Subject: Driverless carrier for our roll cages

Hello,

We fit out distribution centres for grocery chains, and our customers' staff still push roll cages by hand. We want a low mobile robot that drives under a cage, lifts it and carries it to the dock. We expect to order 60 a year and can pay about 15,000 euros to build each one.

The cages are fixed. They measure 850 x 650 mm, and the underside is 218 mm above the floor. The robot comes in from the 850 mm side. The casters are parked in line with its path, which leaves 620 mm between them. Cage and goods weigh up to 300 kg. A cage may stand 8 mm off its mark, forward or back. Once lifted, its wheels must hang at least 25 mm clear. Raising or lowering may take 5 seconds.

Our aisles are 1.5 m wide, and the robot has to turn on the spot in them with a cage on. Floors are smooth indoor concrete, sometimes dusty, with 3 mm sills and slopes up to 2 degrees. In fenced aisles we need at least 1 m/s. Where people walk, the limit is 0.3 m/s, and the robot must see them and stop. It has to be built to ISO 3691-4.

One charge must last an 8-hour shift. Our chargers suit 25.6 V packs, and we have planned for an average draw of 120 W.

If a robot dies in an aisle, one person must be able to roll it aside. Our workshop hoist limits the robot to 130 kg without its cage. Our own fitters do the servicing, so the battery must come out without dismantling the machine.

Please tell us what you would propose, and where you see risks.

Regards,
Head of Equipment

---

## 218 mm to hide in

The cage's underside sets every height. The deck's top travels from 190 to 240 mm above the floor, and 8 mm rubber pads carry the cage. Lowered, the pads stand at 198, 20 under the cage. Raised, they stand at 248 and lift it by 30. The 50 mm stroke is therefore 20 of free travel and 30 of lift.

The load case is 300 kg of cage and 100 kg of robot. The cage sits 98 mm ahead of the drive axle, so with the robot's own weight centred on the axle the joint centre of weight is about 300 x 98 / 400 = 74 mm ahead.

## Turning, grip and lift: what was weighed

| Choice | Taken | Rejected | Why it loses |
|---|---|---|---|
| Driven axle | Mid-length, two wheels | Axle 450 mm towards one end | The far corner would sweep 2 x √(1,047² + 236²) = 2.15 m in a 1.5 m aisle |
| Wheel grip | Rockers that share the load | Springs on the drive wheels | 1,600 N of spring, as loaded grip needs, exceeds the empty robot's 981 N and lifts it off its casters |
| Lift | Four cranks, 25 mm throw | Scissors, 400 mm arms closed to 40 mm | Starting force is about 3.2 kN x 10 = 32 kN |
| Lift drive | One gearmotor, chain to the second shaft | A gearmotor on each shaft | A second motor, reducer and driver to pay for and keep in step |
| Body | Folded sheet | Moulded covers | 60 a year cannot repay moulds |

## Rockers that press harder under load

Each rocker joins a drive wheel to the rear caster behind it, on a pivot 160 mm behind the axle. The two front casters are fixed to the chassis and touch the floor 445 mm ahead of the axle. They carry 3,924 x (74 + 160) / 605 = 1.5 kN together. The pivots take 2.4 kN, of which the drive wheels get 318/478, or 800 N each. At rest on an even floor a front caster carries about 760 N of its 1.5 kN rating. On an uneven one a single front caster can carry all 1,518 N, and braking adds to that: a higher-rated caster has to be chosen before release.

The wheel can rise 3 degrees (8 mm) to a rubber buffer. It can drop 1.7 degrees (5 mm) to a steel stop.

**Torque.** Climbing 2 degrees while gaining 0.5 m/s² takes (137 + 200) N x 0.075 / 2 = 13 Nm a wheel, plus about 3 for rolling. The 3 mm sill is harder. The 100 mm front casters need 1,518 x tan 20° = 550 N, or 21 Nm a wheel. A 1.27 Nm servo through 20:1 at 90 % gives 23 Nm continuously and 60 at peak. At 3,000 rpm the 150 mm wheel runs at 1.18 m/s.

**Bearings.** The reducer's hollow shaft gives torque only. The wheel's load goes into two 6004 bearings in a hub that reaches into the dished rim, so the tyre's middle is only 12 mm outside the outer bearing's middle. Running straight, that bearing takes 800 x 34 / 22 = 1.2 kN; tyre scrub in turns adds to it.

## Four cranks that rest at dead centre

Each crank carries a roller in a slot under the deck. The load with the deck needs (300 + 25) x 9.81 x 0.025 = 80 Nm at half stroke. A 0.64 Nm servo through 400:1 at 45 % gives 115 Nm. Half a turn at 7.5 rpm takes 4 s. Up or down, the rollers stand straight above or below their shafts, so neither worm nor brake holds the load while driving.

The front rollers carry most, about 1.1 kN each. The 25 mm shaft sees 1,086 x 67 / 1,250 = 58 MPa in bending at its keyseats, before the chain's pull is added. If the rear shaft took half the torque, the chain would pull 40 / 0.035 = 1.1 kN. Two turnbuckles tension the chain and time the cranks.

Four 16 mm posts take side loads only, so they run with 0.3 mm of play in short bushes.

Two cones behind the cage rise with the deck. They roll a cage that stands up to 10 mm too far back to within 2 mm of its mark before the pads touch it.

## Stopping before a foot, not on it

I allow 0.12 s for the response and brake at 1 m/s². From 0.3 m/s the robot runs 36 + 45 = 81 mm. A soft bumper gives about 6 mm after its switch closes, so it can only be a backup. A safety laser scanner at each end does the detecting. From 1.18 m/s the stop takes 142 + 696 = 838 mm, well inside the scanner's 3 m field. Braking down a 2 degree slope needs 20 Nm a wheel.

The front scanner looks across its panel's shelf at a height of 166, and the key in its switch reaches 183. Beside the buttons, 57 from the scanner's axis, the key's 24 mm bow could shade 24 / 57 x 1,000 = 420 mm at a metre's distance, enough to hide a leg. The switch therefore sits at the back of the shelf, where the panel's back wall, 173 high, ends the view anyway.

Pinch strips on the panels and covers stop the sinking deck. Screwed liners close the lift off when an end lid is open.

## Plate, sheet and bar for sixty a year

The cost aim decides this: no casting or moulding tools for the structure, and drives, casters and bearing units bought complete. Most upright plates stand by tenons in slots of the base, which places them for welding.

| Pieces | Material | Process and what it asks |
|---|---|---|
| Base, ribs, bulkheads, caster pads | S235, 4 to 8 mm | Laser, welded; bores and most threads finished after welding |
| Rocker plates, deck rails, outriggers | S355, 6 to 10 mm | Laser, welded |
| Deck top, skirts, end panels | DC01, 2 mm | Laser, powder; all but the centre top folded; edges brushed |
| Side covers, liners, guards, chain case | Aluminium 5052 | Laser, folded where needed; saves mass |
| Cranks, axles, rims | C45 | Milled or turned, keyways cut |
| Hubs, collars, stops | 11SMnPb30 | Turned |
| Lift shafts, posts | Hardened shaft steel | Ground bar, ends machined |
| Tracks | Wear steel, 450 HB | Laser, slot milled |
| Treads | Polyurethane | Cast on the rim |
| Bumpers | EPDM | Hollow profile, cut to length |

## Cables, building and service

No cable runs to the deck. A comb on each side grips the motor leads before they cross to the rocker. Leads that cross the chain pass under its tray, in a 48 mm gap. Each end panel has its own junction box.

The order is:
1. welded chassis, guide posts and front casters
2. rockers, then electronics and harness
3. chain tray, lift shafts, chain and hood
4. deck frame and tracks
5. covers, end panels and battery
6. liners and deck top

For the battery, the top comes off with both lids by eight screws and the two cage stops. Four liner screws and four strap screws follow. Four M8 threads under the lids take eye bolts for the hoist.

## Check against the brief

| Target | Verdict |
|---|---|
| Pass under 218 mm | Met on a level floor: 210 at the cage stops, the highest point |
| 620 mm between casters | Met: 476 wide |
| Cage wheels 25 mm clear | Met on a level floor: 30 |
| Cage 8 mm off its mark | Met if the robot itself stops within 2 mm, to be tested: the cones bring 10 backwards down to 2; forwards it is carried as it stands |
| 300 kg, 5 s | Lift met by calculation: 80 of 115 Nm, 4 s. Carrying not met yet: the front casters need a higher rating |
| Turn in 1.5 m | Met: 1.28 m circle |
| 1 m/s | Met: 1.18 |
| 2 degree slope | Torque met by calculation: 16 Nm up, 20 braking down, of 23; that braking needs friction of at least 537 / 1,600 = 0.34, more as load shifts forward, to be tested on dust |
| 3 mm sill | Torque met: 21 Nm of 60 at peak; it needs friction of at least 550 / 1,600 = 0.34, to be tested on dust |
| 0.3 m/s near people, ISO 3691-4 | Not met yet: the flanks are unseen. The rest is to be tested, with a stopping test for each field |
| 8 h at 120 W, 25.6 V pack | Voltage met; shift met only by a new pack run flat: 25.6 x 40 / 120 = 8.5 h. Faded to 80 % it gives 6.8 h, so a pack of at least 960 / (25.6 x 0.8) = 47 Ah is needed, with the draw to be tested |
| Rolled aside by one person | To be tested: a key switch releases the wheel brakes, with a flat battery only from a charger or 24 V pack on the charging socket; I estimate 40 N empty, and more with a cage |
| 130 kg | 100 kg estimated; to be weighed |
| Battery access | Open, and slow: lift and frame stay, while deck top, rear liner and strap come off by 16 screws and the two cage stops. The buyer has to say whether that is dismantling; if so, the rear lid's hinges and the liner's front edge must move ahead of the battery |
| 15,000 euros | Not costed, so quotes must be gathered; sheet construction, bought drives and the single lift motor serve it |

**Weak spots, all still open**
- The scanners do not see the flanks, so turning on the spot belongs in marked places. That protects nobody in an aisle: each flank needs safety sensors, placed to see past the hanging cage casters, that cover the sweep of robot and cage and stop the turn. Their kind, places and fields have still to be worked out, and so have their safety inputs, as the two scanners take both pairs that the controller has. The model doesn't have these sensors.
- The deck cannot be lowered by hand, so a dead robot is rolled away with its cage. That push has to be measured with 300 kg; if it is too much for one person, the lift needs a hand drive, which the model lacks.
- If power fails, the spring brakes act alone and may skid on dust. Every protective field must be longer than that stop, measured loaded, on dust and down 2 degrees.
- A cage caster turned inwards blocks the way in. Casters can swing while they hang, so how they get back in line after a carry has to be settled with the buyer.

design.py (build123d, millimetres) builds the pieces and their assembly, and ends with product, the parts list, where each made piece names the folder of its shop programs. Its other words: bodies: what moves as one, the first standing still; joins: how the copies of a body hold; joints: a tree, each at 0 in the pose drawn; stops: copies that meet at the end of a range; loops: pins that close a linkage; couples: gears, screws, belts and cables; rolls: how it runs on the floor; cables: drawn only; order: each copy with the way it comes from, and how far; show: about six seconds of the product at work; along: threaded on before the wire is fixed; carries: the load of its use; yearly: how many are made in a year; spec: the ratings, loads, sizes and flows of such a product; drives: what moves each axis; tools: tool points with their payload. Part 1 of 5:

FILE: design.py
"""Low underride lifter for roll cages: two driven wheels on rockers, four casters, and a deck on four cranks."""

import functools
import math

from build123d import *


SIDES = (-1, 1)
PITCH = {3: 0.5, 4: 0.7, 5: 0.8, 6: 1, 8: 1.25}
CLEAR = {3: 3.4, 4: 4.5, 5: 5.5, 6: 6.6, 8: 9}
SINK = {4: 9, 8: 18}  # countersinks for ISO 10642
LEAD_IN = 0.5
SET_HOLE = 7.5  # lets an M6 be set 0.75 each way
TENON, TENON_PLAY = (20, 3), 0.3  # each upright plate of the chassis stands in slots of the base for welding
RIB_TENONS, SILL_TENONS, WALL_TENONS = (130, 315), (130, 520), (-100, 100)

# Body
HALF_L, HALF_W = 570, 236
SKIN, BEND_R = 2, 2
BASE_Z, BASE_T = 20, 4
BASE_TOP = BASE_Z + BASE_T
WALL_X = HALF_W - BASE_T
BAND_TOP = 72
BAND_EDGE = 0.5  # chamfer round a side rail, which stands proud at the height of an ankle
SHEET_EDGE = 0.3  # the cut edges of the outer sheets, and of those under the lids, are brushed round to this; they are drawn square
BAND_SCREW_Z, BAND_PITCH = 64, 160
BAND_SCREWS = [k * BAND_PITCH for k in (-3, -2, -1, 1, 2, 3)]
COVER_Z, COVER_TOP, COVER_STEP = 52, 184, 528
COVER_FLANGE, COVER_FLANGE_Y = 13, 392
BACK_WALL_HALF = 223  # the panel lifts out between the side covers' pinch strips
COVER_SLOT, COVER_SLOT_AT = (34, 12), (455, 103)
COVER_TAB, COVER_TAB_W = 24, 28
FRAME_HALF, FRAME_SILL, FRAME_POST, FRAME_TOP = 229, 58, (190, 213), 146
SILL_X, SILL_Y, SILL_STEP = WALL_X - SKIN - BASE_T, (80, HALF_L - SKIN - BASE_T), (525, 540)
SILL_WINDOW, SILL_WINDOWS = (110, 20), [(155, 44), (280, 44)]

# End panels: across, then up the face or in from it
PANEL_HALF = WALL_X - SKIN - 0.5
SHELF_Z, FRONT_SHELF, REAR_SHELF = 152, 110, 62
PANEL_SCREWS = [(s * 201, z) for s in SIDES for z in (65, 137)]
SHELF_SCREW = (216, 24)
LAMP_X, LAMP_Z, LAMP_PITCH, LAMP_SLOT = 221, 101, 16.7, (80, 12)
LAMP_ROW = [k * LAMP_PITCH for k in range(-2, 3)]
LENS, LENS_HOLE = (LAMP_SLOT[1] - 0.4, LAMP_SLOT[0] - 0.4, 3), 6.5
LAMP_BOARD, LAMP_BOARD_OFF, LAMP_BOARD_IN = (28, 84), -7, 8
LAMP_HOLES, LAMP_SOCKET = [(-14, -17), (-14, 17)], (-13, 0)
BOARD_T = 1.6
SPEAKER_AT, SPEAKER_D, SPEAKER_EAR = (-121, 106), 68, 43
METER_AT, METER, METER_DROP, METER_BODY = (0, 125), (38, 28), 2, (32, 18)
STOP_AT, STOP_D, KNOB_OUT = (48, 109), 32, 16  # no knob stands out further than the crushed bumper
BUTTON_PITCH, BUTTON_IN = 38, 27
ANTENNA_X = -191
BUTTON_X = [ANTENNA_X + k * BUTTON_PITCH for k in (1, 2, 3)]
KEY_AT, KEY_H = (-42, 80), 31  # before the back wall, which ends the front scanner's view there anyway
FRONT_SCANNER, SCANNER_D = (12, 54, 99), 60  # across, in, up; its head stands between key and display
REAR_SCANNER = (0, 24, 89)  # clear of battery and apron, and under the lowered lid's lip
SCANNER_BODY, SCANNER_H, SCANNER_SHOULDER, SCANNER_PLAY = 80, 86, 50, 1
SCANNER_NECK, SCANNER_WINDOW = 50, (58, 78)  # the beam leaves 67 over the foot
SCANNER_HOLES, SCANNER_THREAD = [(-15, 0), (15, 0)], 10
BRACKET, BRACKET_T, BRACKET_STUDS, BRACKET_SLOT = (46, 64, 29), 3, [(-15, -19), (15, -19)], 5.5  # the slots level the beam
FRONT_SCANNER_STUDS, REAR_SCANNER_STUDS = ([(x + u, z + v) for u, v in BRACKET_STUDS] for x, _, z in (FRONT_SCANNER, REAR_SCANNER))
DISPLAY_AT, DISPLAY, DISPLAY_BODY, SCREEN = (121, 57), (128, 86, 6), (106, 70, 20), (96, 56)
DISPLAY_HOLES, DISPLAY_THREAD = [(x, y) for x in (-59, 59) for y in (-34, 34)], 5
ISOLATOR_AT, RELEASE_AT, INLET_AT = (-140, 102), (-90, 109), (-60, 109)  # the isolator is on the side away from the chain
REAR_STOP_AT, REAR_NECK_HOLE = (62, STOP_AT[1]), 56
CHARGE_AT, CHARGE_BLOCK, CHARGE_WINDOW, CONTACT_X, CHARGE_STUD_X = (125, 100), (96, 36, 10), (62, 26), 16, 40
CONTACT_D, CONTACT_H, CONTACT_NECK = 18, 12, (10, 10)

# Bumpers
BUMPER_Z, BUMPER_H, BUMPER_OUT, BUMPER_R, CAP_W = 37.5, 31, 27, 8, 3
BUMPER_HALF = HALF_W - CAP_W
RAIL_OUT, RAIL_WALL, RAIL_LIP, RAIL_MOUTH = 8, 2, 1.5, 20
BUMPER_WALL, BUMPER_BEAD, BUMPER_WEB = 2, (9, 1.5), (7, 3.5, 1.7)  # web: off the middle at its foot and its head, thickness
BUMPER_LEG, BUMPER_BARB = (5, 2.5), 0.8
STRIP, STRIP_OUT, STRIP_PLAY = (4, 14), 20, 0.2
BUMPER_SCREWS, EDGE_LEAD_X, EDGE_LEAD_D, PLUG_HOLE = (-180, -60, 60, 180), 214, 6, 15

# Deck, as raised
DECK_TOP, DECK_HALF_L, DECK_HALF_W = 240, 565, 238
DECK_UNDER = DECK_TOP - SKIN
THROW = 25  # of the cranks: half the stroke
SEAM_X, SEAM_Y, SEAM = 197, 380, 1
LIP, SKIRT_H, SKIRT_Y = 11, 60, 530
WINDOW_AT, WINDOW, WINDOW_LAP = (135, -500), (98, 75), 5
HINGE_X, HINGE_HOLES = 126, [(-16, 24), (0, 31), (16, 24)]
HINGE_LEAF, KNUCKLE_R, HINGE_PIN = (50, 38), 2 * SKIN, 4
LID_BAR = (376, LIP - SKIN, 6)
CORNER_SCREW = (225, 540)
PAD, PAD_R, PAD_X, PAD_Y = (24, 590, 8), 6, 184, -65  # they end at the cage stops
PLATE_T, PLATE_HALF, PLATE_Y, CROSS_BAR_W = 6, 216, (234, 404), 30
CROSS_BAR_Y, HATCH, HATCH_STEP, ARM_WINDOW = PLATE_Y[0] + CROSS_BAR_W / 2, 88, (154, 340), (134, 172, 268, 318)
POST_SEAT, LIFTING_EYE = (13, 3.5), (168, 392)  # M8 for ISO 3266 eye bolts, under the lids
DECK_RAIL_X, DECK_RAIL_T, DECK_RAIL_Z, DECK_ARCH = 180, 10, 198, (80, 213)
RAIL_END = 10  # a deck rail's depth where it meets an apron
OUTRIGGER_X, OUTRIGGER_Y = (191, 225, WALL_X), (446, 532, 560)  # inner edge, outer edge, ear; end of the root, start of the ear, tip
TOP_SCREW_X, BAR_SCREW_X, SKIRT_SCREW_X = 164, 110, 208
CENTRE_SCREW_Y, END_SCREW_Y = 369, 390
APRON_HALF, APRON_GAP = OUTRIGGER_X[1], 2
APRON_Y = {e: HALF_L - shelf - 2 * SKIN - APRON_GAP for e, shelf in zip(SIDES, (FRONT_SHELF, REAR_SHELF))}  # their inner faces
LINER_T, LINER_LAP, LINER_PLAY, LINER_NUT_HOLE = 3, 8, 1, 10
LEDGE, LEDGE_Y, LEDGE_HOLES = (20, 42, 5), 429, [(0, -14), (0, 14)]
PINCH_HEAD, PINCH_LEG, PINCH_GAP, PINCH_SIDE = (5, 6), (1.5, 10), 3, 130  # switch strips on the edges that the deck sinks toward
COVER_END_TOP = DECK_UNDER - 2 * THROW - PINCH_GAP - PINCH_HEAD[1]
BACK_WALL_TOP = COVER_END_TOP - PLATE_T
FLUSH_HOLE = 6  # leaves a land under the countersink of an M4 in 2 mm sheet

# Wheels and drives
WHEEL_D, WHEEL_W, WHEEL_X, TREAD_T = 150, 45, 195, 8
AXLE_Z = WHEEL_D / 2
WHEEL_IN = WHEEL_X - WHEEL_W / 2
RIM_D, RIM_DISH, RIM_HOLES = WHEEL_D - 2 * TREAD_T, (126, 19.5), (6, 40, 24)
RIM_WEB, RIM_HUB = 5, (34, WHEEL_W + 4)
WHEEL_WELL = (WHEEL_IN - 5, 136)
ROCKER_X, ROCKER_T = 150, 10
PILOT_D, PILOT_L, REDUCER_PILOT_L, HUB_BOLT_R = 50, 5, 4, 31
WHEEL_BEARING, BEARING_GAP = (20, 27, 42, 12), 10  # 6004: bore, inner ring, outside, width
HUB_X, HUB_L = ROCKER_X + ROCKER_T - PILOT_L, 2 * WHEEL_BEARING[3] + BEARING_GAP
HUB_FLANGE, HUB_SHOULDER = (76, 8), (36, BEARING_GAP - 0.1)
WHEEL_BEARINGS = (HUB_X, HUB_X + WHEEL_BEARING[3] + BEARING_GAP)
WHEEL_SPACER_X = WHEEL_BEARINGS[1] + WHEEL_BEARING[3]
WHEEL_SPACER_L = WHEEL_IN + RIM_DISH[1] - WHEEL_SPACER_X
AXLE_D, AXLE_X, AXLE_END, AXLE_COLLAR = 20, 96, WHEEL_IN + RIM_HUB[1] - 0.5, (25, 4)
AXLE_KEYS = [(122, 36), (205.5, 25)]  # middle and length, DIN 6885 6 x 6
KEY_6, KEY_8 = (6, 6, 3.5, 2.8), (8, 7, 4, 3.3)  # DIN 6885: width, height, depth in shaft, depth in hub
END_WASHER = (30, 6)
REDUCER, BEVEL_L, GEARHEAD_L = (76, 82), 52, 68
MOTOR_X, MOTOR_Y, DRIVE_TILT = 99, BEVEL_L + GEARHEAD_L, 3  # the motors slope down to pass under the rear lift shaft
MOTOR_SQ, MOTOR_BOLT, MOTOR_PILOT, MOTOR_SHAFT = 60, 24.75, 50, 14  # servo flange 60: bolt circle 70
DRIVE_MOTOR_L, LIFT_MOTOR_L, BRAKE_L, ENCODER_L, MOTOR_FLANGE = 92, 50, 32, 22, 7  # the lift's is a short-frame servo: its brake ends behind the front scanner
BEVEL_RATIO, GEARHEAD_RATIO = 2, 10
DRIVE_RATIO = BEVEL_RATIO * GEARHEAD_RATIO

# Rockers and casters
PIVOT_Y, PIVOT_Z, PIVOT_D = 160, 90, 20
ROCK, DROOP = 3, 1.7  # wheel up, wheel down: it follows a hollow of 9, and the foot of a 2 degree ramp
BOSS_D, BOSS_X, BOSS_L = 38, 145.5, 47
PIVOT_BUSH, BUSH_GRIP = (20, 26, 20, 32, 3), 0.045  # ISO 2795: bore, outside, length, flange, its thickness; s7 in H7
LUG_X, LUG_T, LUG_FOOT, LUG_TOP = 196, 6, 80, 120
PIN_L, KEEPER, KEEPER_SLOT, KEEPER_SCREW = 76, (44, 20, 4), (4.4, 4), 13
KEEPER_Z = PIVOT_Z + PIVOT_D / 2 - KEEPER_SLOT[1] + KEEPER[1] / 2 + 0.1
BUFFER, BUFFER_THREAD, BUFFER_ARM, ROCKER_UNDER = (20, 15), 7, 75, 43
CASTER_AT = {-1: (140, -475), 1: (155, 450)}  # front, rear; the front ones carry most, and are larger to climb a sill
CASTER_D, CASTER_H, CASTER_TRAIL, CASTER_WELL = {-1: 100, 1: 75}, {-1: 120, 1: 100}, {-1: 30, 1: 28}, {-1: 168, 1: 144}
CASTER_PLATE, CASTER_BOLTS = (90, 70, 4), [(x, y) for x in (-35, 35) for y in (-25, 25)]
PAD_T, CASTER_PAD, PAD_ROOT, PAD_EAR = 8, (96, 76), 80, 50
ROCKER_NECK, ROCKER_STOP, ROCKER_STOP_Y = 32, (8.5, 16, 19), 372  # stop: bore, outside, length
ROCKER_TOP = CASTER_H[1] + PAD_T + ROCKER_NECK
ROCKER_STOP_AT = (ROCKER_STOP_Y, PIVOT_Z + (ROCKER_TOP - PIVOT_Z + ROCKER_STOP[1] / 2) / math.cos(math.radians(DROOP)) + (ROCKER_STOP_Y - PIVOT_Y) * math.tan(math.radians(DROOP)))
BULKHEAD_HALF, BULKHEAD_NOTCH, BULKHEAD_HAUNCH = 186, (176, 39), 40
REAR_BULKHEAD_Y, REAR_BULKHEAD_TOP, REAR_BULKHEAD_NOTCH = 284, 80, (236, 50)

# Lift
SHAFT_Y, SHAFT_Z, SHAFT_D, SHAFT_HALF = 250, 120, 25, 187.5
RIB_X, RIB_T, RIB_Y, RIB_TOP = 136, 6, (105, 344), 166
BULKHEAD_Y = -RIB_Y[1]
HORN_Z, HORN_TIP = CASTER_H[-1] + PAD_T, {-1: (448, 140), 1: (386, RIB_TOP)}  # a rib's horn lies on a caster pad, or holds a rocker's stop
WEB, WEB_Y = (LUG_X - RIB_X - RIB_T, 15, 6), (PIVOT_Y - 30, PIVOT_Y + 30)
RIB_SLOT, RIB_SLOT_Z, RIB_SLOT_Y = (90, 26), 54, {-1: -260, 1: 226}
TIE_T, TIE_HALF, TIE_END, TIE_ARCH = 4, 212, 136, (131, 177)
TIE_SCREWS, TIE_DOWELS, DOWEL_D, DOWEL_GRIP = [(118, 157), (160, 143), (202, 157)], [(127, 143), (190, 146)], 6, 0.02
GUARD_HALF, GUARD_X, GUARD_Z, GUARD_SCREWS = 84, (164, 224), (32, 132, 158), [(-60, 146), (60, 146)]
BEARING_FLANGE, BEARING_BOSS, BEARING_BOLT, BEARING_HOLE = (95, 60, 8), (58, 16), 37.5, 10  # two-bolt flange unit UFL005
BEARING_RING, BEARING_COLLAR = 32, (38, 16.5, 25.5)
SEAT_ANGLE, RIB_PIN_OUT, GUIDE_PIN_Z = 28, 5, 20  # two pins in a rib cradle the flange unit, and a third sets the guide block: all are reamed from one jig
SHAFT_SLOT = SHAFT_D + 3
CRANK_X, CRANK_T, CRANK_HUB, CRANK_NOSE, CRANK_STEP = 164, 24, 22, 14, (16.5, 10)
JOURNAL_D, JOURNAL_PLAY, SHOULDER_EDGE = 22, 0.02, 0.3
ROLLER_D, ROLLER_W, ROLLER_GAP = 26, 12, 0.6  # cam follower CF10-1
STUD_D, STUD_L, STUD_THREAD, STUD_PITCH = 10, 23, 12, 1.25
TRACK_T, TRACK_W, TRACK_Z, TRACK_SCREW_Z, TRACK_SCREW = 10, 104, (-23, DECK_UNDER - PLATE_T - SHAFT_Z - THROW), 214, 24  # its top butts under the cross plate
TRACK_WINDOW, TRACK_WINDOW_Z = (62, 28), 42
TRACK_X, TRACK_SLOT = DECK_RAIL_X + DECK_RAIL_T, (2 * THROW + ROLLER_D + 6, ROLLER_D + 0.2)  # a crank can turn right round without meeting the ends
CRANK_KEY = (CRANK_X + CRANK_T / 2, 18)
CHAIN_X, CHAIN_PITCH, CHAIN_LINKS, TEETH = -50, 9.525, 128, 23  # ISO 606 06B-1
CHAIN_ROLLER, CHAIN_PLATE, CHAIN_INSIDE = 6.35, (8.2, 2.4), 5.8
PITCH_R = CHAIN_PITCH / 2 / math.sin(math.pi / TEETH)
SPROCKET_HUB, SPROCKET_W, SPROCKET_KEY = (45, 25), 5.3, (10, 20)
WORM_X, WORM_CENTRES, WORM_W, WORM_HALF, WORM_FOOT, WORM_FACE = 10, 50, 86, 60, 84, 72  # size 050
WORM_BOLTS, WORM_KEY = [(x, y) for x in (-35, 35) for y in (-40, 40)], 56
WORM_RATIO = 40
SHIM_T = 2  # chosen at assembly, so that the reducer does not bend its shaft
FOOT, FOOT_SCREWS = (140, 116, SHAFT_Z - WORM_FOOT - BASE_TOP - SHIM_T), [(x, y) for x in (-60, 60) for y in (-48, 48)]
GUIDE_X, GUIDE_Y, GUIDE_Z, GUIDE_BLOCK = 112, 323, 130, (45, 40, 38)
GUIDE_SCREWS = [(y, z) for y in (-13, 13) for z in (12, 27)]
GUIDE_BUSH, POST_D = (16, 22, 16, 28, 3), 16  # ISO 2795
POST_PLAY = 0.3  # the rollers keep the deck level; a post takes side load only, and may lean 1 degree in its one short bush
COLLAR, COLLAR_SEAT, STOP_GAP = (30, 8), 2, 3  # beyond each dead centre; pins, housing, track and collar stray 0.7 in all
POST_Z = GUIDE_Z - STOP_GAP - COLLAR_SEAT
POST_L = DECK_UNDER - PLATE_T - COLLAR[1] + COLLAR_SEAT - POST_Z
PROX_Z = [GUIDE_Z - STOP_GAP - COLLAR[1] / 2 - drop for drop in (0, 2 * THROW)]
TURNBUCKLE, TURNBUCKLE_Y, TURNBUCKLE_LINKS = (10, 30), 55, 7
HOOD_T, HOOD_HALF, HOOD_END, HOOD_TOP, HOOD_PLAY = 1.5, 11, 293, 166, 2
HOOD_EAR, HOOD_EARS = (25, 16), [(18, 50), (18, 165)]  # out from the chain, width; screws
CHAIN_POST, CHAIN_POSTS = (4, 7, 48, 4), [(0, y) for y in (-30, 30, 262)]  # thread, across flats, length, stud
CHAIN_TRAY_T, CHAIN_TRAY_FRONT = 3, -188  # the lift gearmotor's foot comes down before it
HOOD_Z = BASE_TOP + CHAIN_POST[2] + CHAIN_TRAY_T

# Electrics
BATTERY, BATTERY_Y, TRAY_H = (160, 203, 148), 397, 26
STRAP_Y, STRAP_W, STRAP_FOOT, STRAP_SPAN = 360, 30, 20, BATTERY[0] + 2
FOAM, FOAM_FITTED = (140, 25, 3), 2
HANDLE = (130, 25, 5)
MAIN_FUSE, MAIN_FUSE_OFF = (50, 22, 18), 14
STRAP_H = SKIN + BATTERY[2] + FOAM_FITTED
STRAP_SCREWS = [(s * (STRAP_SPAN / 2 + SKIN + 11), y) for s in SIDES for y in (-7, 7)]
COMB, COMB_LEG, COMB_SCREWS = (MOTOR_X - 15, 127, TIE_ARCH[1]), (38, 16), [(y, 169) for y in (16, 30)]  # inner edge, foot, top
COMB_Z, COMB_SLOT, COMB_LIP = 149, (32, 14), (1.5, 2)
COMB_WAYS = {"motor": (140, 7), "brake": (150, 4), "encoder": (159, 5)}  # height, diameter
FENCE_X, FENCE_Y, FENCE_TOP, FENCE_TIES = 92, (296, 342), GUIDE_Z - 4, [(303, z) for z in (58, 84, 112)]
MOUNT_Z, MOUNT_T, EAR_T = 30, 3, 2
CONTROL_AT, CONTROL_PLATE, CONTROL_SCREWS = (0, -122), (256, 124), [(x, y) for x in (-120, 120) for y in (-54, 54)]
POWER_AT, POWER_PLATE, POWER_SCREWS = (0, 156), (124, 188), [(x, y) for x in (-55, 55) for y in (-87, 87)]
COMPUTER, COMPUTER_AT = (104, 96, 44), (54, 0)
BOARD, BOARD_AT, BOARD_LIFT = (100, 90), (-68, 0), 5
BOARD_HOLES = [(x, y) for x in (-45, 45) for y in (-40, 40)]
BOARD_SOCKETS = {"J1": (-32, 38), "J2": (-43, 24), "J3": (-24, -38), "J4": (43, 24), "J5": (-43, -24), "J6": (43, -24), "J7": (31, 38)}
BOARD_COVER, BOARD_SPACER = (104, 94, 1.5), (3, 5.5, 28, 6)
CONVERTER, CONVERTER_AT = (64, 44, 26), (0, -64)
TERMINALS, TERMINALS_AT = (76, 40, 30), (0, -16)
CONTACTOR, CONTACTOR_AT = (30, 34, 56), (28, 32)
PRECHARGE, PRECHARGE_AT = (30, 30, 22), (-28, 32)
FUSE, FUSE_AT = (60, 32, 24), (0, 74)
CHOPPER, CHOPPER_AT = (80, 40, 28), (-98, -SHAFT_Y)
DIODE, DIODE_AT = (56, 30, 20), (-CHARGE_AT[0], 540)
DRIVER, DRIVER_Y, DRIVER_X = (104, 32, 60), -138, (168, 205)
JUNCTION, JUNCTION_AT = (128, 36, 26), (0, 27)
CAMERA_Z, CAMERA_H, CAMERA_WELL, CAMERA_BRIDGE, CAMERA_HOLES = 36, 60, 60, (44, 76, 18), [(0, -10), (0, 10)]
CAMERA_SCREWS = [(0, s * (CAMERA_BRIDGE[1] / 2 + SKIN + 10)) for s in SIDES]
EYE, EYE_Z, EYE_HOLES = (31, 20, 11), 142, [(-12.7, -6), (12.7, -6)]
EYE_PORT = 8  # passes the beam, but no finger
EYE_NOSE = (38, 22)  # on the front rib, carries the cage sensor

# Roll cage
CAGE, CAGE_AT, CAGE_RIM, CAGE_POST, CAGE_ROD = (850, 650, 1482), (-18, -98), 40, 25, 8
CAGE_Z = DECK_TOP + PAD[2]
EYE_Y = {-1: CAGE_AT[1], 1: 127}  # the cage sensors look at closed strips of its floor, the front one at the middle strip
CAGE_FRONT_RODS, CAGE_SIDE_RODS, CAGE_SIDE_POSTS = (-238, -79, 79, 238), (-115, 45, 205), (-215, 305)
CAGE_FRONT_BARS, CAGE_SIDE_BARS = (595, 1200), (455, 1000)
CAGE_CASTER, CAGE_TRAIL, CAGE_WHEEL, CAGE_AXLE = (350, 255), 43, (150, 36), -143
CAGE_MESH, CAGE_RIB, CAGE_FLOOR, CAGE_INSET = 78, 8, 28, 12
CAGE_LATCH, CAGE_LATCH_Z, CAGE_KNOB = (31, 88, 86), 655, (28, 6)
CAGE_RIVET, CAGE_RIVET_IN, CAGE_BOLT, CAGE_SPOKES = (8, 2), 32, 40, 6
CAGE_HANG = CAGE_Z + CAGE_AXLE - CAGE_WHEEL[0] / 2
CAGE_OFF = 260  # lifted so far, its wheels clear the deck
CAGE_STOP, CAGE_STOP_TIP, CAGE_PLAY = (38, 11), (22, 20), 2  # diameter and height, of the cone's foot and of its tip
CAGE_STOPS = [(s * 150, CAGE_AT[1] + CAGE[1] / 2 + CAGE_PLAY + CAGE_STOP[0] / 2) for s in SIDES]

LOW = (Align.CENTER, Align.CENTER, Align.MIN)
UP, DOWN = (0, 0, 1), (0, 0, -1)
FACE = Plane.XZ  # an end panel's outside; its normal points out
BELOW = Plane((0, 0, 0), (1, 0, 0), DOWN)  # a flat piece's underside


def ring(radius, count, start=0):
    return [(radius * math.cos(a), radius * math.sin(a)) for a in (math.radians(start + 360 * k / count) for k in range(count))]


def shifted(points, by):
    return [(x + by[0], y + by[1]) for x, y in points]


def ears(size):
    """The two screw holes of a housed unit."""
    return [(s * (size[0] / 2 + 6), 0) for s in SIDES]


def turned(points):
    return [(-y, x) for x, y in points]


HUB_BOLTS, ROCKER_BOLTS = ring(HUB_BOLT_R, 4, 45), ring(HUB_BOLT_R, 4, 45 - DRIVE_TILT)
MOTOR_BOLTS = [(a * MOTOR_BOLT, b * MOTOR_BOLT) for a in SIDES for b in SIDES]
CASTERS = [(s * CASTER_AT[e][0], CASTER_AT[e][1]) for e in SIDES for s in SIDES]
GUIDES = [(s, e) for e in SIDES for s in SIDES]
BUFFERS = [(s * (ROCKER_X + ROCKER_T / 2), PIVOT_Y + BUFFER_ARM) for s in SIDES]
DRIVER_SPOTS = [(s * x, DRIVER_Y) for s, x in ((-1, DRIVER_X[0]), (1, DRIVER_X[0]), (1, DRIVER_X[1]), (-1, DRIVER_X[1]))]
DRIVER_SCREWS = [p for at in DRIVER_SPOTS for p in shifted(turned(ears(DRIVER)), at)]
JUNCTION_SCREWS = [(-e * x, e * (HALF_L - y)) for e in SIDES for x, y in shifted(ears(JUNCTION), JUNCTION_AT)]
BASE_STANDOFFS = shifted(CONTROL_SCREWS, CONTROL_AT) + shifted(POWER_SCREWS, POWER_AT)
UNIT_FEET = DRIVER_SCREWS + JUNCTION_SCREWS + CAMERA_SCREWS + shifted(turned(ears(CHOPPER)), CHOPPER_AT) + shifted(ears(DIODE), DIODE_AT)
CHAIN_FEET, HOOD_SCREWS = shifted(CHAIN_POSTS, (CHAIN_X, 0)), [(s * x, s * y) for s in SIDES for x, y in HOOD_EARS]
BASE_TAPS = UNIT_FEET + shifted(STRAP_SCREWS, (0, STRAP_Y)) + CHAIN_FEET
GEAR_SCREWS = shifted(FOOT_SCREWS, (WORM_X, -SHAFT_Y))
BAND_HOLES = [(y, BAND_SCREW_Z) for y in BAND_SCREWS]
SILL_TAPS = [(y, z) for y, z in BAND_HOLES if y > 0]
FRAME_TAPS = PANEL_SCREWS + [(x, BUMPER_Z) for x in BUMPER_SCREWS]
LAMP_STANDOFFS = [(s * (LAMP_X + x), LAMP_Z + z) for s in SIDES for x, z in LAMP_HOLES]
KEEPER_SCREWS = [(PIVOT_Y + s * KEEPER_SCREW, KEEPER_Z) for s in SIDES]
TRACK_SCREWS = [(e * SHAFT_Y + s * TRACK_SCREW, TRACK_SCREW_Z) for e in SIDES for s in SIDES]
CROSS_PLATE_TAPS = [(0, CROSS_BAR_Y)] + [(s * x, y) for s in SIDES for x, y in ((TOP_SCREW_X, CENTRE_SCREW_Y), (SKIRT_SCREW_X, CROSS_BAR_Y), (SKIRT_SCREW_X, END_SCREW_Y))]
LIFTING_EYES = [(s * LIFTING_EYE[0], LIFTING_EYE[1]) for s in SIDES]
CROSS_BAR_TAPS = [(s * BAR_SCREW_X, 0) for s in SIDES]
CENTRE_SCREWS = [(s * TOP_SCREW_X, e * CENTRE_SCREW_Y) for s, e in GUIDES] + CROSS_BAR_TAPS + [(0, e * CROSS_BAR_Y) for e in SIDES]
LID_SCREWS = [(s * HINGE_X + x, -SEAM_Y - y) for s in SIDES for x, y in HINGE_HOLES]
LEAF_SCREWS = [(s * HINGE_X + x, e * (SEAM_Y - y)) for s, e in GUIDES for x, y in HINGE_HOLES]
SKIRT_SCREWS = [(SKIRT_SCREW_X, e * y) for e in SIDES for y in (CROSS_BAR_Y, END_SCREW_Y)] + [(CORNER_SCREW[0], e * CORNER_SCREW[1]) for e in SIDES]
LEDGES = [(s * (DECK_RAIL_X - LEDGE[0] / 2), LEDGE_Y) for s in SIDES]
LINER_SCREWS = [p for spot in LEDGES for p in shifted(LEDGE_HOLES, spot)]
COMPUTER_SCREWS = shifted(turned(ears(COMPUTER[1:])), COMPUTER_AT)
POWER_UNITS = {"converter": (CONVERTER, CONVERTER_AT), "terminals": (TERMINALS, TERMINALS_AT), "contactor": (CONTACTOR, CONTACTOR_AT), "precharge": (PRECHARGE, PRECHARGE_AT), "fuse": (FUSE, FUSE_AT)}
POWER_UNIT_SCREWS = [p for size, spot in POWER_UNITS.values() for p in shifted(ears(size), spot)]
SHANK = {"clinch": 5.4, 3: 4.2, 4: 7.1}  # holes for clinch nuts M4 and standoffs M3, M4


def bearing_holes(end):
    return [(end * SHAFT_Y + s * BEARING_BOLT, SHAFT_Z) for s in SIDES]


def guide_holes(end):
    return shifted(GUIDE_SCREWS, (end * GUIDE_Y, GUIDE_Z))


def pin_holes(end):
    """Two under a flange unit's round edge, and one for the guide block."""
    reach, angle = (BEARING_FLANGE[1] + DOWEL_D) / 2, math.radians(SEAT_ANGLE)
    return [(end * SHAFT_Y + s * reach * math.sin(angle), SHAFT_Z - reach * math.cos(angle)) for s in SIDES] + [(end * GUIDE_Y, GUIDE_Z + GUIDE_PIN_Z)]


def tie_holes(*ends):
    return [(end * y, z) for end in ends for y, z in TIE_SCREWS]


def dowel_holes(*ends):
    return [(end * y, z) for end in ends for y, z in TIE_DOWELS]


def eye_holes(end):
    return shifted(EYE_HOLES, (EYE_Y[end], EYE_Z))


# Sketches and features that many pieces share

def outline(points):
    """A polygon; a third number rounds that corner."""
    with BuildSketch() as sketch:
        Polygon(*[p[:2] for p in points], align=None)
        for x, y, radius in (p for p in points if len(p) == 3):
            fillet(sketch.vertices().sort_by_distance((x, y, 0))[0], radius)
    face = sketch.sketch.face()
    return face if face.normal_at().Z > 0 else -face


def folded(points, t=SKIN, r=BEND_R):
    """The section of sheet folded square along points; its thickness lies to their left."""
    ways = [(Vector(b) - Vector(a)).normalized() for a, b in zip(points, points[1:])]
    near, far = [], []
    for k, p in enumerate(points):
        a, b = ways[max(k - 1, 0)], ways[min(k, len(ways) - 1)]
        turn = round(a.cross(b).Z)
        across = (a + b) if turn else a
        q = (p[0] - across.Y * t, p[1] + across.X * t)
        near.append((*p, r + t * (turn > 0)) if turn else p)
        far.append((*q, r + t * (turn < 0)) if turn else q)
    return outline(near + far[::-1])


def lathe(points):
    """A half section (radius, height) to revolve about z."""
    return Plane.XZ * outline(points)


def tube(bore, outside, length, edge=LEAD_IN):
    """The half section of a ring with broken edges."""
    a, b = bore / 2, outside / 2
    return lathe([(a, edge), (a + edge, 0), (b - edge, 0), (b, edge), (b, length - edge), (b - edge, length), (a + edge, length), (a, length - edge)])


def blind_thread(d, depth):
    """Half section of a tapped blind hole from its bottom to its mouth: (radius, depth)."""
    core, drilled = (d - PITCH[d]) / 2, depth + 3 * PITCH[d]
    return [(0, drilled + 0.6 * core), (core, drilled), (core, depth), (d / 2, depth), (d / 2, 0)]


def holes(points, d, depth, plane=Plane.XY):
    """Holes from the plane, along its normal."""
    with Locations([plane * Pos(*p) for p in points]):
        Cylinder(d / 2, depth, align=LOW, mode=Mode.SUBTRACT)


def countersinks(points, d, face, hole=None):
    """Countersunk holes for screws whose heads lie in that face."""
    with Locations([face * Pos(*p) for p in points]):
        CounterSinkHole((hole or CLEAR[d]) / 2, SINK[d] / 2, depth=15, counter_sink_angle=90)


def tapped(points, d, face):
    """Through threads with a chamfered mouth in that face."""
    with Locations([face * Pos(*p) for p in points]):
        CounterSinkHole(d / 2, d / 2 + 0.6, depth=15, counter_sink_angle=90)


def keyway(bore, key, length, z=0, way=1):
    """A hub's keyway along z, on the side of +x or -x."""
    with Locations((way * (bore / 2 + key[3]) / 2, 0, z)):
        Box(bore / 2 + key[3], key[0], length, align=LOW, mode=Mode.SUBTRACT)


def keyseats(d, key, seats):
    """Keyseats in a shaft along z, on the side of +x; each is (middle, length)."""
    for middle, length in seats:
        with BuildSketch(Plane.YZ.offset(d / 2 - key[2])) as seat:
            with Locations((0, middle)):
                SlotOverall(length, key[0], rotation=90)
        extrude(seat.sketch, key[2] + 1, mode=Mode.SUBTRACT)


def block(size, at=(0, 0, 0), mode=Mode.ADD):
    with Locations(at):
        Box(*size, align=LOW, mode=mode)


def disc(d, z0, z1, at=(0, 0), mode=Mode.ADD, plane=Plane.XY):
    with Locations(plane * Pos(*at, z0)):
        Cylinder(d / 2, z1 - z0, align=LOW, mode=mode)


def rounded(size, radius, at=(0, 0)):
    w, h = size[0] / 2, size[1] / 2
    return outline([(at[0] + a * w, at[1] + b * h, radius) for a, b in ((-1, -1), (1, -1), (1, 1), (-1, 1))])


def slot(length, width, at=(0, 0), angle=0):
    with BuildSketch() as sketch:
        with Locations(at):
            SlotOverall(length, width, rotation=angle)
    return sketch.sketch


# Chassis: flat pieces lie on z = 0; those that stand upright are drawn with the height above the floor along y

def tenons(places, t):
    for place in places:
        block((*TENON, t), (place, BASE_TOP - TENON[1] / 2, 0))


def mortises():
    """Middle and size of each slot in the base; those of sills and end frames are open to its edge."""
    long, edge = TENON[0], 2 * (WALL_X - SILL_X)
    slots = [((s * (RIB_X + RIB_T / 2), e * y), (RIB_T, long)) for s, e in GUIDES for y in RIB_TENONS]
    slots += [((s * WALL_X, e * y), (edge, long)) for s, e in GUIDES for y in SILL_TENONS]
    slots += [((s * (LUG_X + LUG_T / 2), PIVOT_Y), (LUG_T, long)) for s in SIDES]
    walls = [(BULKHEAD_Y - RIB_T / 2, RIB_T), (REAR_BULKHEAD_Y - BASE_T / 2, BASE_T)] + [(e * (HALF_L - SKIN), 2 * BASE_T) for e in SIDES]
    return slots + [((x, y), (long, t)) for y, t in walls for x in WALL_TENONS]


def make_base_plate():
    with BuildPart() as part:
        extrude(rounded((2 * WALL_X, 2 * (HALF_L - SKIN)), 1), BASE_T)
        for spot, (_, e) in zip(CASTERS, GUIDES):
            holes([spot], CASTER_WELL[e], BASE_T)
        holes([(0, 0)], CAMERA_WELL, BASE_T)
        for s in SIDES:  # open to the side, where the wheel is drawn off
            extrude(rounded((2 * (WALL_X - WHEEL_WELL[0]), WHEEL_WELL[1]), 6, (s * WALL_X, 0)), BASE_T, mode=Mode.SUBTRACT)
        for spot, size in mortises():
            block((*[side + TENON_PLAY for side in size], BASE_T), (*spot, 0), Mode.SUBTRACT)
        holes(BASE_STANDOFFS, SHANK[4], BASE_T)
        holes(BASE_TAPS, 4, BASE_T)
        holes(BUFFERS, CLEAR[6], BASE_T)
        holes(GEAR_SCREWS, SET_HOLE, BASE_T)
    return part.part


def make_side_rail():
    with BuildPart() as part:
        extrude(rounded((2 * HALF_L, BAND_TOP - BASE_Z), 2, (0, (BAND_TOP + BASE_Z) / 2)), BASE_T)
        chamfer(part.edges().group_by(Axis.Z)[-1], BAND_EDGE)
        countersinks(BAND_HOLES, 4, Plane.XY.offset(BASE_T))
    return part.part


def make_sill():
    """Stiffens the base's edge from the wheel to the end frame, and takes the screws of side rail and cover."""
    (near, far), (high, low), end = SILL_Y, SILL_STEP, FRAME_SILL - 4
    with BuildPart() as part:
        extrude(outline([(near, BASE_TOP), (far, BASE_TOP), (far, end), (low, end, 8), (high, BAND_TOP, 8), (near, BAND_TOP, 8)]), BASE_T)
        tenons(SILL_TENONS, BASE_T)
        for spot in SILL_WINDOWS:
            extrude(slot(*SILL_WINDOW, spot), BASE_T, mode=Mode.SUBTRACT)
        holes(SILL_TAPS, 4, BASE_T)
    return part.part


def make_end_frame():
    inner, outer = FRAME_POST
    half = [(FRAME_HALF, BASE_TOP), (FRAME_HALF, FRAME_SILL - 4, 2), (outer, FRAME_SILL - 4, 2), (outer, FRAME_TOP, 3), (inner, FRAME_TOP, 3), (inner, FRAME_SILL, 8)]
    with BuildPart() as part:
        extrude(outline(half + [(-x, *rest) for x, *rest in half[::-1]]), BASE_T)
        tenons(WALL_TENONS, BASE_T)
        holes(FRAME_TAPS, 4, BASE_T)
        holes(LAMP_STANDOFFS, SHANK[3], BASE_T)
        holes([(EDGE_LEAD_X, BUMPER_Z)], PLUG_HOLE, BASE_T)
    return part.part


def rib(end):
    """A rib with an open slot, into which its lift shaft is lowered."""
    near, far = (end * y for y in RIB_Y)
    tip, high = HORN_TIP[end]
    horn = [(far, HORN_Z), (end * tip, HORN_Z), (end * tip, high, 4)] + [(far + end * RIB_T, RIB_TOP, 10)] * (high < RIB_TOP)
    with BuildPart() as part:
        extrude(outline([(near, BASE_TOP), (far, BASE_TOP), *horn, (near, RIB_TOP, 10)]), RIB_T)
        tenons([end * y for y in RIB_TENONS], RIB_T)
        extrude(slot(200 + SHAFT_SLOT, SHAFT_SLOT, (end * SHAFT_Y, SHAFT_Z + 100), 90), RIB_T, mode=Mode.SUBTRACT)
        chamfer([e for e in part.edges().filter_by(Axis.Z) if abs(e.center().Y - RIB_TOP) < 0.01 and abs(e.center().X - end * SHAFT_Y) < SHAFT_SLOT], 2)
        extrude(slot(*RIB_SLOT, (RIB_SLOT_Y[end], RIB_SLOT_Z)), RIB_T, mode=Mode.SUBTRACT)
        holes(bearing_holes(end), CLEAR[8], RIB_T)
        holes(guide_holes(end), CLEAR[6], RIB_T)
        holes(tie_holes(end), 6, RIB_T)
        holes(dowel_holes(end) + pin_holes(end), DOWEL_D - DOWEL_GRIP, RIB_T)
    return part.part


def make_front_rib():
    with BuildPart() as part:
        add(rib(-1))
        extrude(rounded(EYE_NOSE, 4, (EYE_Y[-1], EYE_Z)), RIB_T)
        holes(eye_holes(-1), 3, RIB_T)
        extrude(rounded((64, 76), 12, (-160, 84)), RIB_T, mode=Mode.SUBTRACT)
        holes([(-GUIDE_Y, z) for z in PROX_Z], 8, RIB_T)
    return part.part


def make_rear_rib():
    with BuildPart() as part:
        add(rib(1))
        holes(eye_holes(1), 3, RIB_T)
        holes([(PIVOT_Y, PIVOT_Z)], PIVOT_D, RIB_T)
        holes([ROCKER_STOP_AT], CLEAR[8], RIB_T)
    return part.part


def make_rib_tie():
    """Bridges a drive, and makes one beam of the front and the rear rib. Dowels carry its load.
    Their holes are drilled and reamed through tie and ribs in one pass, with the tie screwed on; it then stays with that side of that chassis."""
    under, crown = TIE_ARCH
    half = [(RIB_Y[0] + 30, under, 30), (TIE_HALF, TIE_END, 4), (TIE_HALF, RIB_TOP, 4), (RIB_Y[0], crown, 30)]
    with BuildPart() as part:
        extrude(outline(half + [(-y, *rest) for y, *rest in half[::-1]]), TIE_T)
        holes(tie_holes(*SIDES), CLEAR[6], TIE_T)
        holes(dowel_holes(*SIDES), DOWEL_D - DOWEL_GRIP, TIE_T)
        holes(COMB_SCREWS + GUARD_SCREWS, 4, TIE_T)
    return part.part


def make_wheel_guard():
    """Hangs on a rib tie, whose outer face is x = 0, and walls the wheel off from the electrics before and behind it."""
    (inner, outer), (foot, waist, top), relief = [x - RIB_X - RIB_T - TIE_T for x in GUARD_X], GUARD_Z, BEND_R + 2 * SKIN
    wall = outline([(relief, top), (outer, top, 4), (outer, foot, 4), (inner, foot, 4), (inner, waist, 4), (relief, waist)])
    with BuildPart() as part:
        extrude(Plane.XY.offset(waist) * folded([(relief, GUARD_HALF), (0, GUARD_HALF), (0, -GUARD_HALF), (relief, -GUARD_HALF)]), top - waist)
        for e in SIDES:
            extrude(Plane.XZ.offset(e * (GUARD_HALF - SKIN / 2)) * wall, SKIN / 2, both=True)
        holes(GUARD_SCREWS, CLEAR[4], SKIN, Plane.YZ)
    return part.part


def make_harness_fence():
    """Walls the leads beside the battery off from a guide post's collar; they are tied to it."""
    near, far = FENCE_Y
    with BuildPart() as part:
        extrude(outline([(near, BASE_TOP), (far, BASE_TOP), (far, FENCE_TOP, 6), (near, FENCE_TOP, 6)]), SKIN)
        holes(FENCE_TIES, 6, SKIN)
    return part.part


def make_pivot_lug():
    with BuildPart() as part:
        extrude(outline([(PIVOT_Y - LUG_FOOT / 2, BASE_TOP), (PIVOT_Y + LUG_FOOT / 2, BASE_TOP), (PIVOT_Y + 25, LUG_TOP, 8), (PIVOT_Y - 25, LUG_TOP, 8)]), LUG_T)
        tenons([PIVOT_Y], LUG_T)
        holes([(PIVOT_Y, PIVOT_Z)], PIVOT_D, LUG_T)
        holes(KEEPER_SCREWS, 5, LUG_T)
    return part.part


def make_lug_web():
    """Passes under the rocker, and leads the lug's pull to the rib."""
    with BuildPart() as part:
        block(WEB)
    return part.part


def bulkhead(half_width, top, notch, t, haunch=0):
    width, floor = notch
    corner = [(width / 2, floor + haunch, 20), (width / 2 - haunch, floor, 20)] if haunch else [(width / 2, floor, 8)]
    half = [(half_width, BASE_TOP), (half_width, top), (width / 2, top, 8), *corner]
    with BuildPart() as part:
        extrude(outline(half + [(-x, *rest) for x, *rest in half[::-1]]), t)
        tenons(WALL_TENONS, t)
    return part.part


def make_bulkhead():
    return bulkhead(BULKHEAD_HALF, CASTER_H[-1], BULKHEAD_NOTCH, RIB_T, BULKHEAD_HAUNCH)


def make_rear_bulkhead():
    return bulkhead(RIB_X, REAR_BULKHEAD_TOP, REAR_BULKHEAD_NOTCH, BASE_T)


def make_caster_pad():
    """Reaches forward from the bulkhead, under a rib's horn. Its ear roofs the side cover's slot, so that no finger gets from there under the apron."""
    (x, y), (half, nose) = CASTER_AT[-1], [side / 2 for side in CASTER_PAD]
    root, wall = BULKHEAD_Y - y, WALL_X - 2 * SKIN - x
    ear = [s * PAD_EAR / 2 - COVER_SLOT_AT[0] - y for s in SIDES]
    with BuildPart() as part:
        extrude(outline([(-half, -nose, 4), (half, -nose, 4), (half, ear[0], 4), (wall, ear[0], 4), (wall, ear[1], 4), (half, ear[1], 4), (PAD_ROOT / 2, root), (-PAD_ROOT / 2, root),
                         (-half, nose)]), PAD_T)
        holes(CASTER_BOLTS, 8, PAD_T)
    return part.part


def make_battery_tray():
    half = BATTERY[1] / 2 + BEND_R + SKIN
    with BuildPart() as part:
        extrude(Plane.YZ * folded([(-half, TRAY_H), (-half, 0), (half, 0), (half, TRAY_H)]), BATTERY[0] / 2 - 5, both=True)
    return part.part

# Rockers and wheels

def make_rocker_plate():
    head, tail, seat = HUB_FLANGE[0] / 2, CASTER_AT[1][1] + CASTER_PAD[1] / 2 - 5, CASTER_H[1] + PAD_T
    with BuildPart() as part:
        extrude(outline([(-head, AXLE_Z - head, 12), (40, AXLE_Z - head, 10), (52, ROCKER_UNDER, 10), (300, ROCKER_UNDER, 20), (352, seat, 15), (tail, seat),
                         (tail, seat + 14, 5), (tail - 40, ROCKER_TOP, 20), (335, ROCKER_TOP, 20), (290, PIVOT_Z, 20), (PIVOT_Y + 60, PIVOT_Z, 20), (PIVOT_Y + 25, PIVOT_Z + 30, 20),
                         (PIVOT_Y - 30, PIVOT_Z + 30, 20), (60, AXLE_Z + head, 20), (-head, AXLE_Z + head, 12)]), ROCKER_T)
        holes([(0, AXLE_Z)], PILOT_D, ROCKER_T)
        chamfer([e for e in part.edges().filter_by(GeomType.CIRCLE) if abs(e.radius - PILOT_D / 2) < 0.01], LEAD_IN)
        holes([(PIVOT_Y, PIVOT_Z)], BOSS_D + 0.2, ROCKER_T)
        holes(shifted(ROCKER_BOLTS, (0, AXLE_Z)), CLEAR[6], ROCKER_T)
        holes([(84, AXLE_Z + 3)], 36, ROCKER_T)
    return part.part


def make_rocker_pad():
    with BuildPart() as part:
        extrude(rounded(CASTER_PAD, 4), PAD_T)
        holes(CASTER_BOLTS, 8, PAD_T)
    return part.part


def rocker_stop_section():
    bore, outside, length = ROCKER_STOP
    return [(bore / 2, 0), (outside / 2, 0), (outside / 2, length - LEAD_IN), (outside / 2 - LEAD_IN, length), (bore / 2, length)]


def make_rocker_stop():
    """Stands out from a rib over the rocker's tail. Weight behind the pivots goes through it to the rear caster, while the robot's tail is still 7 off the floor."""
    with BuildPart() as part:
        revolve(lathe(rocker_stop_section()), Axis.Z)
    return part.part


def make_rocker_boss():
    with BuildPart() as part:
        revolve(tube(PIVOT_BUSH[1], BOSS_D, BOSS_L), Axis.Z)
    return part.part


PIN_SECTION = [(0, 0), (PIVOT_D / 2 - 1.02, 0), (PIVOT_D / 2 - 0.02, 1), (PIVOT_D / 2 - 0.02, PIN_L - 1), (PIVOT_D / 2 - 1.02, PIN_L), (0, PIN_L)]
PIN_SLOT_AT = LUG_X + LUG_T + KEEPER[2] / 2 - RIB_X


def make_pivot_pin():
    with BuildPart() as part:
        revolve(lathe(PIN_SECTION), Axis.Z)
        with Locations((PIVOT_D / 2, 0, PIN_SLOT_AT)):
            Box(2 * KEEPER_SLOT[1], PIVOT_D, KEEPER_SLOT[0], mode=Mode.SUBTRACT)
    return part.part


def make_keeper():
    with BuildPart() as part:
        extrude(rounded(KEEPER, 3), KEEPER[2])
        holes([(s * KEEPER_SCREW, 0) for s in SIDES], CLEAR[5], KEEPER[2])
    return part.part


def hub_section():
    """A bearing goes in from each end, against a shoulder between them."""
    pilot, bore, flange, shoulder = PILOT_D / 2 - 0.015, WHEEL_BEARING[2] / 2, HUB_FLANGE[0] / 2, HUB_SHOULDER[0] / 2
    back, front, seat, c = PILOT_L, PILOT_L + HUB_FLANGE[1], (HUB_L - HUB_SHOULDER[1]) / 2, LEAD_IN
    return [(bore + c, 0), (pilot - c, 0), (pilot, c), (pilot, back), (flange - c, back), (flange, back + c), (flange, front - c), (flange - c, front), (PILOT_D / 2, front),
            (PILOT_D / 2, HUB_L - 1), (PILOT_D / 2 - 1, HUB_L), (bore + c, HUB_L), (bore, HUB_L - c), (bore, HUB_L - seat), (shoulder, HUB_L - seat),
            (shoulder, seat), (bore, seat), (bore, c)]


def make_hub():
    with BuildPart() as part:
        revolve(lathe(hub_section()), Axis.Z)
        holes(HUB_BOLTS, CLEAR[6], HUB_L)
    return part.part


AXLE_THREAD = 18


def axle_section(stock=0):
    """The bearing seat is ground to k5; stock is what the lathe leaves on it."""
    slip, seat, collar, c = AXLE_D / 2 - 0.01, AXLE_D / 2 + 0.005 + stock, AXLE_COLLAR[0] / 2, LEAD_IN
    shoulder, land, end = HUB_X - AXLE_X, WHEEL_SPACER_X - AXLE_X, AXLE_END - AXLE_X
    return [(0, 0), (slip - 1, 0), (slip, 1), (slip, shoulder - AXLE_COLLAR[1]), (collar, shoulder - AXLE_COLLAR[1]), (collar, shoulder), (seat, shoulder), (seat, land),
            (slip, land + 1), (slip, end - c), (slip - c, end)]


def make_axle():
    end = AXLE_END - AXLE_X
    with BuildPart() as part:
        revolve(lathe(axle_section() + [(r, end - z) for r, z in blind_thread(8, AXLE_THREAD)[::-1]]), Axis.Z)
        keyseats(AXLE_D, KEY_6, [(x - AXLE_X, length) for x, length in AXLE_KEYS])
    return part.part


RINGS = {  # bore, outside, length
    "inner_spacer": (AXLE_D + 0.2, 26, BEARING_GAP),
    "wheel_spacer": (AXLE_D + 0.2, 26, WHEEL_SPACER_L),
}


def spacer(name):
    with BuildPart() as part:
        revolve(tube(*RINGS[name], 0.3), Axis.Z)
    return part.part


def make_inner_spacer():
    return spacer("inner_spacer")


def make_wheel_spacer():
    return spacer("wheel_spacer")


def rim_section():
    rim, dish, bore, hub, end, c = RIM_D / 2, RIM_DISH[0] / 2, AXLE_D / 2, RIM_HUB[0] / 2, RIM_HUB[1], LEAD_IN
    return [(dish + 1, 0), (rim, 0), (rim, WHEEL_W), (hub, WHEEL_W), (hub, end - c), (hub - c, end), (bore + c, end), (bore, end - c),
            (bore, RIM_DISH[1] + c), (bore + c, RIM_DISH[1]), (dish, RIM_DISH[1]), (dish, 1)]


RIM_HOLE_SPOTS = ring(RIM_HOLES[1], RIM_HOLES[0], 30)


def make_rim():
    with BuildPart() as part:
        revolve(lathe(rim_section()), Axis.Z)
        with BuildSketch(Plane.XY.offset(RIM_DISH[1] + RIM_WEB)):
            Circle(RIM_DISH[0] / 2)
            Circle(RIM_HUB[0] / 2, mode=Mode.SUBTRACT)
        extrude(amount=WHEEL_W, mode=Mode.SUBTRACT)
        holes(RIM_HOLE_SPOTS, RIM_HOLES[2], WHEEL_W)
        keyway(AXLE_D, KEY_6, RIM_HUB[1])
    return part.part


def make_tread():
    """Crowned by its draft, both ways from the middle."""
    edge = WHEEL_D / 2 - 0.4
    with BuildPart() as part:
        revolve(lathe([(RIM_D / 2, 0), (edge, 0, 3), (WHEEL_D / 2, WHEEL_W / 2), (edge, WHEEL_W, 3), (RIM_D / 2, WHEEL_W)]), Axis.Z)
    return part.part


def end_washer_section():
    outside, t = END_WASHER[0] / 2, END_WASHER[1]
    return [(CLEAR[8] / 2, 0), (outside, 0), (outside, t - 1), (outside - 1, t), (SINK[8] / 2, t), (CLEAR[8] / 2, t - (SINK[8] - CLEAR[8]) / 2)]


def make_end_washer():
    with BuildPart() as part:
        revolve(lathe(end_washer_section()), Axis.Z)
    return part.part


# Lift

SHAFT_SEATS = {end: [(CHAIN_X + end * SPROCKET_KEY[0], SPROCKET_KEY[1])] + [(WORM_X, WORM_KEY)] * (end < 0) for end in SIDES}
CRANK_SEATS = [(s * CRANK_KEY[0], CRANK_KEY[1]) for s in SIDES]


def lift_shaft(end):
    """Ground shafting, h6 as bought; its ends are turned down, so that the cranks stop on shoulders."""
    with BuildPart() as part:
        Cylinder((JOURNAL_D - JOURNAL_PLAY) / 2, 2 * SHAFT_HALF)
        chamfer(part.edges().filter_by(GeomType.CIRCLE), LEAD_IN)
        Cylinder(SHAFT_D / 2, 2 * CRANK_X)
        chamfer(part.edges().filter_by(GeomType.CIRCLE).group_by(SortBy.RADIUS)[-1], SHOULDER_EDGE)
        keyseats(SHAFT_D, KEY_8, SHAFT_SEATS[end])
        keyseats(JOURNAL_D, KEY_6, CRANK_SEATS)
    return part.part


def make_front_shaft():
    return lift_shaft(-1)


def make_rear_shaft():
    return lift_shaft(1)


def crank_outline():
    """The throw lies toward -x, the keyway opposite."""
    lean = math.asin((CRANK_HUB - CRANK_NOSE) / THROW)
    hub, nose = [(x - r * math.sin(lean), r * math.cos(lean)) for x, r in ((0, CRANK_HUB), (-THROW, CRANK_NOSE))]
    with BuildSketch() as sketch:
        with BuildLine():
            ThreePointArc((hub[0], -hub[1]), (CRANK_HUB, 0), hub)
            Line(hub, nose)
            ThreePointArc(nose, (-THROW - CRANK_NOSE, 0), (nose[0], -nose[1]))
            Line((nose[0], -nose[1]), (hub[0], -hub[1]))
        make_face()
    return sketch.sketch


def make_crank():
    with BuildPart() as part:
        extrude(crank_outline(), CRANK_T, UP)
        holes([(0, 0)], JOURNAL_D, CRANK_T)
        chamfer([e for e in part.edges().filter_by(GeomType.CIRCLE) if abs(e.radius - JOURNAL_D / 2) < 0.1], LEAD_IN)
        holes([(-THROW, 0)], STUD_D, CRANK_T)
        block((2 * THROW, 2 * CRANK_HUB, CRANK_STEP[1]), (-CRANK_STEP[0] - THROW, 0, 0), Mode.SUBTRACT)  # its wall keeps the follower's nut from turning
        keyway(JOURNAL_D, KEY_6, CRANK_T)
        holes([(0, CRANK_T / 2)], 6, CRANK_HUB + 1, Plane.XZ)
    return part.part


TRACK_HOLES = [(s * TRACK_SCREW, TRACK_SCREW_Z - SHAFT_Z - THROW) for s in SIDES]
TRACK_SLOT_AT = (0, (ROLLER_D - TRACK_SLOT[1]) / 2)


def make_track():
    low, high = TRACK_Z
    with BuildPart() as part:
        extrude(outline([(-TRACK_W / 2, low, 16), (TRACK_W / 2, low, 16), (TRACK_W / 2, 20, 20), (TRACK_SCREW + 12, high, 6), (-TRACK_SCREW - 12, high, 6), (-TRACK_W / 2, 20, 20)]), TRACK_T)
        extrude(slot(*TRACK_SLOT, TRACK_SLOT_AT), TRACK_T, mode=Mode.SUBTRACT)
        extrude(slot(*TRACK_WINDOW, (0, TRACK_WINDOW_Z)), TRACK_T, mode=Mode.SUBTRACT)
        holes(TRACK_HOLES, CLEAR[8], TRACK_T)
    return part.part


def make_gear_foot():
    with BuildPart() as part:
        extrude(rounded(FOOT, 8), FOOT[2])
        holes([(0, 0)], 60, FOOT[2])
        holes(FOOT_SCREWS, 6, FOOT[2])
        countersinks(WORM_BOLTS, 8, BELOW)
    return part.part


def make_gear_shim():
    with BuildPart() as part:
        extrude(rounded(FOOT, 8), SHIM_T)
        holes([(0, 0)], 60, SHIM_T)
        holes(FOOT_SCREWS, SET_HOLE, SHIM_T)
    return part.part


GUIDE_FACE, GUIDE_THREAD = RIB_X - GUIDE_X, 12
